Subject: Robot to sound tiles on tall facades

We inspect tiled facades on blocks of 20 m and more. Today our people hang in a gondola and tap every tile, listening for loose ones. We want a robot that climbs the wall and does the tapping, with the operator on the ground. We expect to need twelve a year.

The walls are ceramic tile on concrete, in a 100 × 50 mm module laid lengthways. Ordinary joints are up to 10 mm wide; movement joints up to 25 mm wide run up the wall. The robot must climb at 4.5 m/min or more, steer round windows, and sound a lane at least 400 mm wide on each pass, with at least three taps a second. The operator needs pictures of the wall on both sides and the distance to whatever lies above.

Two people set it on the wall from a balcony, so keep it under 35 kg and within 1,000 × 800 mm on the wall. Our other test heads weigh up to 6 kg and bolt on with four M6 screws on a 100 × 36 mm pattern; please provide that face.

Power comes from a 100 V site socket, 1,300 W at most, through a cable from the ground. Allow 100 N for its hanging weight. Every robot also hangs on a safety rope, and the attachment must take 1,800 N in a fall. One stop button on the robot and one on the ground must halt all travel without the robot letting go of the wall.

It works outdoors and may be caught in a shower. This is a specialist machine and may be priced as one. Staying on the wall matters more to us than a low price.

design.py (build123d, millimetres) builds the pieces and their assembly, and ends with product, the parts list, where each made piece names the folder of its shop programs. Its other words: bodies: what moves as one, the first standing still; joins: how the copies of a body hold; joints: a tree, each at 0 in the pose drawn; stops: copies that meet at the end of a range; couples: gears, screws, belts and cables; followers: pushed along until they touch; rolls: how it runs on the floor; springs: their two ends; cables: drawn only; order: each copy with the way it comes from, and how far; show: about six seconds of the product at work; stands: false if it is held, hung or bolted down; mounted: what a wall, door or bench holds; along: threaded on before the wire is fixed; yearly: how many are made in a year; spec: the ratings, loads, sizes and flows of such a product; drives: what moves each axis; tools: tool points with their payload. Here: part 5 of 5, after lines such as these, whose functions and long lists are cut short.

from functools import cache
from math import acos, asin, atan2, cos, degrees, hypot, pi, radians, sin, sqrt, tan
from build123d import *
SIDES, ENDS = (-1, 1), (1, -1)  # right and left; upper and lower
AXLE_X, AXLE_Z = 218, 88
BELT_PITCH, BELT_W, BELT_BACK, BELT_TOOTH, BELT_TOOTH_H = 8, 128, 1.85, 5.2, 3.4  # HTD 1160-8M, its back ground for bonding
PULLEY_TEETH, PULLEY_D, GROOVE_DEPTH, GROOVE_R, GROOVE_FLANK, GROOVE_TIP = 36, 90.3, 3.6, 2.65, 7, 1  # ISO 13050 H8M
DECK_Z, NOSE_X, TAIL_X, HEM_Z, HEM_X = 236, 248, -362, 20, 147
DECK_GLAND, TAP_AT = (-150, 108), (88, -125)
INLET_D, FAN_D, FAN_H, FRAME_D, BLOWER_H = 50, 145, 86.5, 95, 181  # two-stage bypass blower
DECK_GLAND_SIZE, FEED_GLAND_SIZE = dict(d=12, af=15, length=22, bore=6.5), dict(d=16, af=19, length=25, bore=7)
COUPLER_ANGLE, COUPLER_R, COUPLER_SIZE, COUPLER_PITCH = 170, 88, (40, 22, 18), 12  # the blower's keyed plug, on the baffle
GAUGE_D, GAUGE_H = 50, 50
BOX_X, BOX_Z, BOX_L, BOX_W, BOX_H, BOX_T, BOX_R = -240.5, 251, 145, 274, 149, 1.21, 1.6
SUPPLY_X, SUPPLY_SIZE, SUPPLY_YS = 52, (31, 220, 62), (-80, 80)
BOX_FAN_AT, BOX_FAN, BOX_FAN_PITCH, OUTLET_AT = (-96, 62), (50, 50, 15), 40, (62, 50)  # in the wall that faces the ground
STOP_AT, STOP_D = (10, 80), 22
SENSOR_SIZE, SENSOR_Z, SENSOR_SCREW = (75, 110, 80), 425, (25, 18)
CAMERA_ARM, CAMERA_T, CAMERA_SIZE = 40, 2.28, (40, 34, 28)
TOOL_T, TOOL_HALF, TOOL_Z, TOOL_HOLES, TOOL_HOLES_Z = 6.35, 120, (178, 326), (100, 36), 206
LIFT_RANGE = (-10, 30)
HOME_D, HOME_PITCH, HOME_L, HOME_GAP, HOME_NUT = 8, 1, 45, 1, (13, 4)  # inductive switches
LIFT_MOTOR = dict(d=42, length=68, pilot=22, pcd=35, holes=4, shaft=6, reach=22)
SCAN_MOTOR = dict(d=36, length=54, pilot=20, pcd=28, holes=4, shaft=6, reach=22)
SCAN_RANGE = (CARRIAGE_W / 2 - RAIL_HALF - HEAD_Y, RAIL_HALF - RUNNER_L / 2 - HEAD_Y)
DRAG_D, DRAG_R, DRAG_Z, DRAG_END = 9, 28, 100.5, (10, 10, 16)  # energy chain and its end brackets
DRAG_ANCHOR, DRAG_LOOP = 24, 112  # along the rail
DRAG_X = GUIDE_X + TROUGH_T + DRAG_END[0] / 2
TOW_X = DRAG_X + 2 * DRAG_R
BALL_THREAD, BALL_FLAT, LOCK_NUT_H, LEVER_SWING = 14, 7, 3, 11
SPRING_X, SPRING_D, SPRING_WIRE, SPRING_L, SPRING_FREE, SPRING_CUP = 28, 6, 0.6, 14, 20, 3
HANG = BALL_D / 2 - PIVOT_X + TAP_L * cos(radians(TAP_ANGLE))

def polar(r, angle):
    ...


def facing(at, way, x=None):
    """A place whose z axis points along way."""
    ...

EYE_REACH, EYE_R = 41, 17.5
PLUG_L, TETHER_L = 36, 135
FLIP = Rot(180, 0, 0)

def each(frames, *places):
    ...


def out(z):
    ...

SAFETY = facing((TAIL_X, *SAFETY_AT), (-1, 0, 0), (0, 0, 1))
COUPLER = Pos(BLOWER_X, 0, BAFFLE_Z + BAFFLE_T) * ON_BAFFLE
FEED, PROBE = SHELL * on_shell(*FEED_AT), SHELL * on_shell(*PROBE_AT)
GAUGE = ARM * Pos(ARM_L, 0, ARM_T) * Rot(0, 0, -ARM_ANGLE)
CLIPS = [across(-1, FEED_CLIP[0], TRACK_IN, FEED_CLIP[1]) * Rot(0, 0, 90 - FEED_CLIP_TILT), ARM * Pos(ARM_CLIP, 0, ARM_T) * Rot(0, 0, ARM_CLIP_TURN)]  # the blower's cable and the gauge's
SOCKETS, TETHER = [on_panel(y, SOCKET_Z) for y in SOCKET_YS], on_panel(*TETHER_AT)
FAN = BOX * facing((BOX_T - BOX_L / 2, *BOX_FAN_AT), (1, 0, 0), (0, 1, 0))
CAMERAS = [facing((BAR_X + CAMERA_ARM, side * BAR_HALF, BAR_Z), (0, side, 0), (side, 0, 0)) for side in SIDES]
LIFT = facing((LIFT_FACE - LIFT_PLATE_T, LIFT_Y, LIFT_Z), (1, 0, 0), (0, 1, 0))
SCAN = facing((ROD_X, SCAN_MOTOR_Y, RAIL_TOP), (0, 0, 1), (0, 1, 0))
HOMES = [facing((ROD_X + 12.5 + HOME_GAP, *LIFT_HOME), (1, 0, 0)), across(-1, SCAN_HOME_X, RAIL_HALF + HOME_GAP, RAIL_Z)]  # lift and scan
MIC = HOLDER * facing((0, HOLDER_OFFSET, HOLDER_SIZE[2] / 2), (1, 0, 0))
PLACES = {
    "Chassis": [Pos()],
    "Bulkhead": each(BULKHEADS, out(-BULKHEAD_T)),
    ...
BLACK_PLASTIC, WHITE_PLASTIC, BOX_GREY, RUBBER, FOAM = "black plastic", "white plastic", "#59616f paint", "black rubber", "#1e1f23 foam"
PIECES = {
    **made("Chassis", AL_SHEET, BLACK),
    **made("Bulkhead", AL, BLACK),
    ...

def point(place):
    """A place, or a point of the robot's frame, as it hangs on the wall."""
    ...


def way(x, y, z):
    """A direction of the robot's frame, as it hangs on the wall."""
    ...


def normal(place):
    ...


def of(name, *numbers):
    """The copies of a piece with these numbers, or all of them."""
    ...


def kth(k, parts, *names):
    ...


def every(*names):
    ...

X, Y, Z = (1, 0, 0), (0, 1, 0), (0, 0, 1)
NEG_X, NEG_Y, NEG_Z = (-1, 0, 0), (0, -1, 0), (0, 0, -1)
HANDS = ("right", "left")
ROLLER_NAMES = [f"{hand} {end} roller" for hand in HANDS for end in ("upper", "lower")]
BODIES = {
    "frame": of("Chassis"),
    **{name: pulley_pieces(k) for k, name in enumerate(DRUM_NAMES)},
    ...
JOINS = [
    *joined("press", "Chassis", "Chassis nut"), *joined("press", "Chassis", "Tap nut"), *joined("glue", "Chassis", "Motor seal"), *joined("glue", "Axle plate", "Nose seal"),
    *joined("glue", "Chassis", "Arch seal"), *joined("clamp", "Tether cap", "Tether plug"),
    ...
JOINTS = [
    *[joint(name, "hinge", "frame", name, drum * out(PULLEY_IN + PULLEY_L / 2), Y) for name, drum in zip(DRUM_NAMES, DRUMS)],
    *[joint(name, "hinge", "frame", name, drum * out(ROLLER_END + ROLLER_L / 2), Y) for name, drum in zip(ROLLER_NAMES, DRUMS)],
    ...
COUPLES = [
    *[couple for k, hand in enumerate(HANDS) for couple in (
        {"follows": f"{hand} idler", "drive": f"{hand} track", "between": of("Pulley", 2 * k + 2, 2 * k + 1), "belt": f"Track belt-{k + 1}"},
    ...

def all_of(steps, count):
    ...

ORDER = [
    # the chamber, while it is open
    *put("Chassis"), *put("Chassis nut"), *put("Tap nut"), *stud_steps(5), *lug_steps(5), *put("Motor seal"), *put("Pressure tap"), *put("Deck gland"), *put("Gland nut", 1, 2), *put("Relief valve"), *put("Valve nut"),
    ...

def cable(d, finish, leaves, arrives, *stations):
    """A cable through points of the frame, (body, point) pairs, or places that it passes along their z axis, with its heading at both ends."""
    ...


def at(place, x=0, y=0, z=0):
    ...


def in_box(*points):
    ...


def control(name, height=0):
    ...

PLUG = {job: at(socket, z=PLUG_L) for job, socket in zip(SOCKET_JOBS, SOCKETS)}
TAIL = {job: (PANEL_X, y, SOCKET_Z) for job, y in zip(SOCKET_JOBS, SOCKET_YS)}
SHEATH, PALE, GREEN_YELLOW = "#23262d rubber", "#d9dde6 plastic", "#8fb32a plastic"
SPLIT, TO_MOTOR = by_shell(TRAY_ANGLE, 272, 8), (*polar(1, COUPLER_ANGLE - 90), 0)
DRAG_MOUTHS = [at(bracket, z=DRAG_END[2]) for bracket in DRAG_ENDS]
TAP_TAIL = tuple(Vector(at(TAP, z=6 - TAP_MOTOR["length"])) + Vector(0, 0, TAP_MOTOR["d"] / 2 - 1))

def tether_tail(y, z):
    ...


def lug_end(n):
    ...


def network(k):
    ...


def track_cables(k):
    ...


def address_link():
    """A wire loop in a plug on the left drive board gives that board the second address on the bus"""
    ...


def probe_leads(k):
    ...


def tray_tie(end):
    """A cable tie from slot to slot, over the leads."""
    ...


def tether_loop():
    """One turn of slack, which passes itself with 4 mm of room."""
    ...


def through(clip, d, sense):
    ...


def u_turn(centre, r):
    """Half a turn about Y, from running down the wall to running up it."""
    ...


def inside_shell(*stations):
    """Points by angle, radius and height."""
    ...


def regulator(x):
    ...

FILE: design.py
def camera_lead(side):
    back = at(CAMERAS[side > 0], 0, -CAMERA_SIZE[1] / 2, -CAMERA_SIZE[2] / 2)
    return cable(3.5, SHEATH, Z, (0, -side, 0), back, (254, side * 288, 338), (232, side * 205, 318), (236, side * 122, 352), (240, side * 84, 425), (240, side * SENSOR_SIZE[1] / 2, 448))


def microphone_core(side):
    """Signal and return run side by side to the head cable."""
    stations = (at(MIC, z=-8), (-486, -98, 168), (-462, -74, 140), (-442, -50, 96), Vector(TAP_TAIL) - Vector(0, 4, 0))
    return cable(1.8, SHEATH, [-v for v in normal(MIC)], NEG_Z, *[("head", Vector(p) + Vector(side, 0, 0)) for p in stations])


CABLES = [
    # the tether, with the safety rope, spliced to its eye, and the pale line that are taped to it; all run on for 20 m and more, and are cut short here
    # the tether is 395 long to the first tape, and needs 237 when the robot hangs in the rope, so a fall never loads its plug
    cable(11, RUBBER, NEG_X, NEG_X, at(TETHER, z=TETHER_L), *tether_loop(), (12 - HANG, 78, 373)),
    cable(7, "#23262d fabric", (-1, 0.2, 0.7), (-1, 0.1, 0.2), at(SAFETY, z=EYE_REACH + EYE_R), (-462, 36, 278), (-516, 54, 342), (12 - HANG, 71, 367)),
    cable(4, "#b9c4dc plastic", (-1, 0.3, 0.3), (1, 0.7, 1), at(TETHER, 0, -6, TETHER_L), (-494, 110, 385), (-478, 175, 440), (-425, 215, 505), (-352, 250, 553)),
    *all_of(track_cables, 2),
    # blower: the mains cable keeps its jacket from the box's plug to the coupler; it is clipped to the wall, and rises into its gland from below
    cable(7, PALE, NEG_X, TO_MOTOR, PLUG["blower"], (-382, -94, 358), (-378, -130, 322), (-350, -149, 272), *through(CLIPS[0], 7, -1), (-228, -184, 204), (-160, -204, 208), (-120, -200, 262),
          (-122, -178, 314), (-138, -142, 341), *each([FEED], out(FEED_GLAND_SIZE["length"]) * FLIP, out(-8) * FLIP), *inside_shell((-146, 90, 343)), at(COUPLER, COUPLER_SIZE[0] / 2, 0, COUPLER_SIZE[2] / 2)),
    cable(5, SHEATH, TO_MOTOR, (*polar(-1, 120), 0), at(COUPLER, -COUPLER_SIZE[0] / 2, 0, COUPLER_SIZE[2] / 2), *inside_shell((135, 84, 346), (120, 58, 358), (120, FRAME_D / 2 - 4, 360))),
    cable(2.5, GREEN_YELLOW, NEG_Z, TO_MOTOR, lug_end(6), *inside_shell((176, 116, 356), (200, 104, 366), (208, 84, 366), (198, 78, 346)), at(COUPLER, COUPLER_SIZE[0] / 2, 6.5, COUPLER_SIZE[2] / 2 + 3)),
    # the housing's temperature probe
    cable(4, SHEATH, NEG_Z, Z, (212, -34, SENSOR_Z - SENSOR_SIZE[2] / 2), (204, -36, 310), (166, -50, 254), (112, -84, 244), (76, -104, 248), SPLIT),
    *all_of(probe_leads, 3),
    *[tray_tie(end) for end in ENDS],
    # mast, cameras and gauge
    cable(6, RUBBER, Z, X, (238, 40, SENSOR_Z + SENSOR_SIZE[2] / 2), (234, 40, 535), (168, 40, 591), (112, 40, 534), (110, 54, 451), (85, 95, 408), (10, 140, 345), (-100, 150, 308), (-190, 152, 294),
          (-290, 154, 298), (-332, 128, 310), (-340, 78, 324), (-350, 46, 330), *u_turn((-378, 32, 350.5), 18.5), PLUG["mast"]),
    *[camera_lead(side) for side in SIDES],
    # the gauge's cable loops out beyond the track, and back to a clip on the gauge's arm
    cable(6, "#353945 rubber", NEG_Z, Y, at(GAUGE, z=-24), facing((-16, -235, 200), (-0.4, -0.9, -0.1)), (-48, -290, 201), (-122, -340, 186), (-186, -322, 198), (-186, -256, 230), (-134, -178, 246), *through(CLIPS[1], 6, 1),
          (-34, -158, 268), (30, -168, 310), (110, -152, 345), (175, -124, 374), (230, -102, 398), (232, -SENSOR_SIZE[1] / 2, 415)),
    cable(5, "#d8d3bf plastic", Z, NEG_X, (*TAP_AT, DECK_Z + 13), (80, -150, 272), (62, -198, 258), at(GAUGE, GAUGE_D / 2 + 5, 0, 12)),
    # a lanyard, tied to the gauge's stem; its free end hangs down
    cable(5, "#8d7f6d fabric", NEG_X, NEG_X, at(GAUGE, -4.5, 0, -19), (-70, -238, 209), (-236, -240, 207)),
    cable(9, "#8d7f6d fabric", NEG_X, NEG_X, (-236, -240, 207), (-256, -240, 207)),
    # scanner
    cable(5, SHEATH, NEG_X, NEG_Z, PLUG["lift"], (-390, -35, 371), (-445, -36, 371), at(LIFT, 0, LIFT_MOTOR["d"] / 2 - 1, 6 - LIFT_MOTOR["length"])),
    cable(5, SHEATH, NEG_X, NEG_X, PLUG["scan"], (-365, -48, 369), (-384, -58, 358), (-372, -70, 339), (-346, -80, 322), (-340, -104, 252), (-340, -156, 236), (-345, -172, 165), ("rail", (-352, -250, 110)), ("rail", (-356, -284, 88)),
          ("rail", at(SCAN, 0, 1 - SCAN_MOTOR["d"] / 2, 6 - SCAN_MOTOR["length"]))),
    cable(3, SHEATH, X, X, at(HOMES[0], z=HOME_L), (-328, 78, 272), (-336, 30, 298), (-344, -4, 326), (-356, -18, 346), (-359, -20, 362), PLUG["lift"]),
    cable(3, SHEATH, NEG_Y, Y, *[("rail", p) for p in (at(HOMES[1], z=HOME_L), (-430, -320, 111), (-414, -333, 90), at(SCAN, 1 - SCAN_MOTOR["d"] / 2, 0, 6 - SCAN_MOTOR["length"]))]),
    # the head's cable runs down to the rail, through the energy chain, and along the tow arm
    cable(5, SHEATH, NEG_X, (-1, 0.3, 0), PLUG["head"], (-377, 12, 342), (-379, 8, 285), (-379, -3, 235), *[("rail", p) for p in ((-381, -22, 140), (-386, -6, 103), (-388, 26, DRAG_Z), DRAG_MOUTHS[0])]),
    cable(DRAG_D, BLACK_PLASTIC, Y, NEG_Y, *[("rail", p) for p in (DRAG_MOUTHS[0], (DRAG_X, DRAG_LOOP, DRAG_Z), (DRAG_X + DRAG_R, DRAG_LOOP + DRAG_R, DRAG_Z), (TOW_X, DRAG_LOOP, DRAG_Z))], ("head", DRAG_MOUTHS[1])),
    cable(5, SHEATH, (0, 0.3, -1), NEG_Z, *[("head", p) for p in (DRAG_MOUTHS[1], (-372, -64, 72), (-412, -46, 84), TAP_TAIL)]),
    *[microphone_core(side) for side in SIDES],
    # inside the box
    cable(5, PALE, X, X, *in_box(tether_tail(0, -6), (-20, 76, 88), (18, 100, 52), (SUPPLY_X, 104, 44))),
    cable(2.5, GREEN_YELLOW, X, NEG_Z, *in_box(tether_tail(8, -2), (-47, 92, 111), (-60, 106, 108)), lug_end(1)),
    cable(2.5, GREEN_YELLOW, Y, NEG_Y, lug_end(4), (-326, 140, 260), lug_end(5)),
    cable(4, "red plastic", NEG_X, NEG_Z, *in_box((SUPPLY_X, -104, 44), (28, -92, 52), (26, -60, 54), control("supply", 22), control("supply"))),
    cable(3, "yellow plastic", X, NEG_Z, *in_box(tether_tail(-4, -2), (-10, 62, 92), (24, 56, 44), control("ground_stop", 16), control("ground_stop"))),
    *[cable(1.5, finish, Y, NEG_Z, at(FAN, BOX_FAN[0] / 2, -15, BOX_FAN[2] / 2 + side), *in_box((1.25 * side - 56, -60, 44 + side), *[Vector(control("fan", h)) + Vector(1.25 * side, 0, 0) for h in (16, 0)]))
      for side, finish in zip(SIDES, ("red plastic", BLACK_PLASTIC))],
    *[cable(4, "grey plastic", X, NEG_Z, *in_box(TAIL[job], control(job, 74), control(job))) for job in ("scan", "lift", "head", "mast")],
    address_link(),
    cable(3, "grey plastic", Z, NEG_X, *in_box(control("network"), (-18, 30, 42), (-6, -8, 54), (-22, -30, 67), network(0))),
    cable(4, "blue plastic", X, NEG_X, *in_box(tether_tail(-7, 2), (-12, 52, 106), (2, 10, 86), (-20, -7, 69), network(1))),
    cable(3, "blue plastic", X, NEG_X, *in_box(Vector(TAIL["mast"]) + Vector(0, 3, 3), (-12, 26, 100), (-22, 12, 70), network(2))),
    # every lead to the hood has a service loop, so that the hood lifts clear and is held beside the box; its earth bond is the last to come taut
    cable(5, PALE, X, Y, *in_box(tether_tail(2, 2), (-34, 64, 118), (-20, 30, 124), (-16, -44, 118), (10, -68, 116), (34, -44, 120), (20, 20, 133), regulator(18))),
    cable(5, PALE, NEG_Y, NEG_X, *in_box(regulator(0), (2, -30, 136), (36, -72, 136), (38, -108, 134), (6, -118, 132), (-18, -86, 124), (-42, -72, 118), TAIL["blower"])),
    cable(3, "grey plastic", Z, Y, *in_box(control("regulator"), (13, 42, 56), (18, 8, 94), (26, -72, 100), (43, -88, 104), (60, -70, 110), (48, 0, 122), (26, 44, 134), regulator(25))),
    *[cable(2, "yellow plastic", Z, Y, *in_box(Vector(control("stop")) + Vector(0, 1.25 * side, 0), *[(x, y, z + 1.5 * side) for x, y, z in ((30, 26 + 3 * side, 60), (50, -4, 76), (60, -58, 78), (48, -76, 80), (36, -56, 82), (30, 34, 84))],
                                               (STOP_AT[0], BOX_W / 2 - 42, STOP_AT[1] + 5 * side))) for side in SIDES],
    cable(2.5, GREEN_YELLOW, NEG_Z, NEG_Z, lug_end(2), *in_box((-58, 116, 26), (-30, 128, 24), (36, 128, 24), (60, 128, 48), (60, 128, 114), (36, 128, 138), (-24, 128, 136), (-44, 128, 112), (-30, 132, 80)), lug_end(3)),
]

CLIMB = 50  # one course of tiles from one sweep to the next
TURN = 360 * CLIMB / (PULLEY_TEETH * BELT_PITCH)


def climbed(sweeps):
    """Where the tracks and the free rollers stand after so many climbs."""
    return {"roll": sweeps * CLIMB, **{f"{hand} track": sweeps * TURN for hand in HANDS}, **dict.fromkeys(ROLLER_NAMES, sweeps * degrees(CLIMB / AXLE_Z))}


product = {
    "name": "Wall-climbing facade inspection robot",
    "yearly": 12,
    "pieces": PIECES,
    "bodies": BODIES,
    "joins": JOINS,
    "joints": JOINTS,
    "couples": COUPLES,
    "followers": [{"joint": "tap lever", "between": every("Tap lever", "Tap cam"), "toward": -1}],
    "springs": [{"copy": "Tap spring-1", "from": ["head", point(PLACES["Tap spring"][0] * out(SPRING_L))], "to": ["lever", point(PLACES["Tap spring"][0])]}],
    "stops": [
        {"joint": "lift", "at": LIFT_RANGE[0], "between": ["Stop collar-1", "Guide block-1"]},
        {"joint": "lift", "at": LIFT_RANGE[1], "between": ["Rod foot-1", "Guide block-1"]},
        *[{"joint": "scan", "at": at, "between": every(*pair)} for pair, at in zip((("Carriage", "Home stop"), ("Guide runner", "End stop")), SCAN_RANGE)],
        {"joint": "tap lever", "at": LEVER_SWING, "between": every("Tap lever", "Spring seat")},
    ],
    "drives": [
        *[{"joint": f"{hand} track", "by": kth(k, 2, "Drive gearhead", "Drive shaft"), "rated": 20, "peak": 40, "speed": 113, "brake": True} for k, hand in enumerate(HANDS)],
        {"joint": "blower", "by": every("Blower", "Blower rotor"), "rated": 0.4, "peak": 0.6, "speed": 120000},
        {"joint": "lift", "by": every("Lift motor", "Lift motor shaft"), "rated": 60, "peak": 120, "speed": 40},
        {"joint": "scan", "by": every("Scan motor", "Scan motor shaft"), "rated": 15, "peak": 28, "speed": 450},
        {"joint": "tapper", "by": every("Tap motor", "Tap motor shaft"), "rated": 0.15, "peak": 0.3, "speed": 720},
    ],
    "tools": [{"on": "Sounding ball-1", "at": point(PLACES["Sounding ball"][0]), "payload_kg": 0.2}, {"on": "Tail bar-1", "at": point((TAIL_X, 0, TOOL_HOLES_Z)), "payload_kg": 6}],
    # It runs up the wall on its tracks, and no wheel meets the floor. Nothing is bolted to the wall: 10 kPa on 0.126 m2 hold it there
    "rolls": {"along": way(*X), "wheels": []},
    "stands": False,
    "mounted": of("Track foam"),
    # Rails: 100 V mains, 13 A, from a residual-current breaker on the ground through the tether to the fused blower regulator and the fused supply, with earth to the box's stud,
    #   the hood, the deck, the blower and its shell; 24 V, limited to 14.6 A, from the supply to the control board, which slows the motors to keep to 6 A; free, they would bring it to 8.2 A at rated load and 14.1 A at peak;
    #   24 V switched, through two 16 A relays in series, to all motors; 24 V for the brakes alone, through the stop loop and a third relay; 5 V, 1 A, from the control board's converter.
    # Fuses on the control board, each under its branch's contacts and within the supply's reach: each track 6.3 A; scan and lift 2 A; head 0.75 A; stop loop and brakes 1.5 A;
    #   fan, network unit and 5 V 1.5 A; mast 0.5 A.
    # Track motors (2.9 A, peak 5.6 A), their brakes (0.3 A) and encoders: a 40 milliohm bridge, a brake switch and a counter on each drive board; right and left cables, through the deck glands
    #   to the plug on each drive. A bridge that trips closes its brake.
    # Blower (11 A, own cooling fan): phase regulator, turned down by the control board and at full power without it; white cable, through the housing's gland to the coupler on the baffle.
    #   The relief valve passes 43 l/s at 12 kPa, more than the blower draws there.
    # Lift (0.3 A, peak 0.6 A) and scan (0.6 A, peak 0.8 A) with their encoders and home switches: a 3.6 A bridge and an input each on the control board; lift and scan cables.
    # Tapper (0.3 A) with its encoder, which is zeroed on the first strike, and microphone: a transistor, an input and an amplifier on the control board; head cable.
    # Range finder, tilt sensor, cameras, vacuum gauge and the housing's temperature probe (5 V, by the in-line connectors): the mast sensor's hub; mast cable to the control board and the network unit.
    # Box fan (0.1 A): on the unswitched 24 V of the control board.
    # Stop loop (0.7 A): the hood's button, and through two poles of the tether the operator's button on the ground, in series with the three relays' coils and with both brakes, which no motor
    #   can feed. The drives stop, the brakes close, and the blower runs on. The first relay holds itself and stays out until a new start; it charges the drives through a resistor before the second closes, and both contacts are watched.
    # A cable of several cores, with or without an earth, is drawn as its jacket alone
    "cables": CABLES,
    "order": ORDER,
    "show": [
        {"move": {"blower": 720, "lift": LIFT_RANGE[1]}, "seconds": 0.75},
        {"move": {"blower": 2160, **climbed(1), "scan": SCAN_RANGE[0]}, "seconds": 1.2},
        {"move": {"blower": 2880, "lift": 0}, "seconds": 0.75},
        {"move": {"blower": 5040, "scan": SCAN_RANGE[1], "tapper": 1080}, "seconds": 1.5, "steady": True},
        {"move": {"blower": 6480, **climbed(2)}, "seconds": 1.2},
        {"move": {"blower": 8640, "scan": 0, "tapper": 1800}, "seconds": 1, "steady": True},
    ],
    "spec": {
        "grams": 29500,
        "volts": 100,
        "watts": 1300,
        # a fall into the safety rope, from which the robot then hangs by its tail, and the tether's weight
        "loads": [{"on": "Safety eye-1", "newtons": 1800, "way": way(*NEG_X)}, {"on": "Tether plug-1", "newtons": 100, "way": way(*NEG_X)}],
    },
}
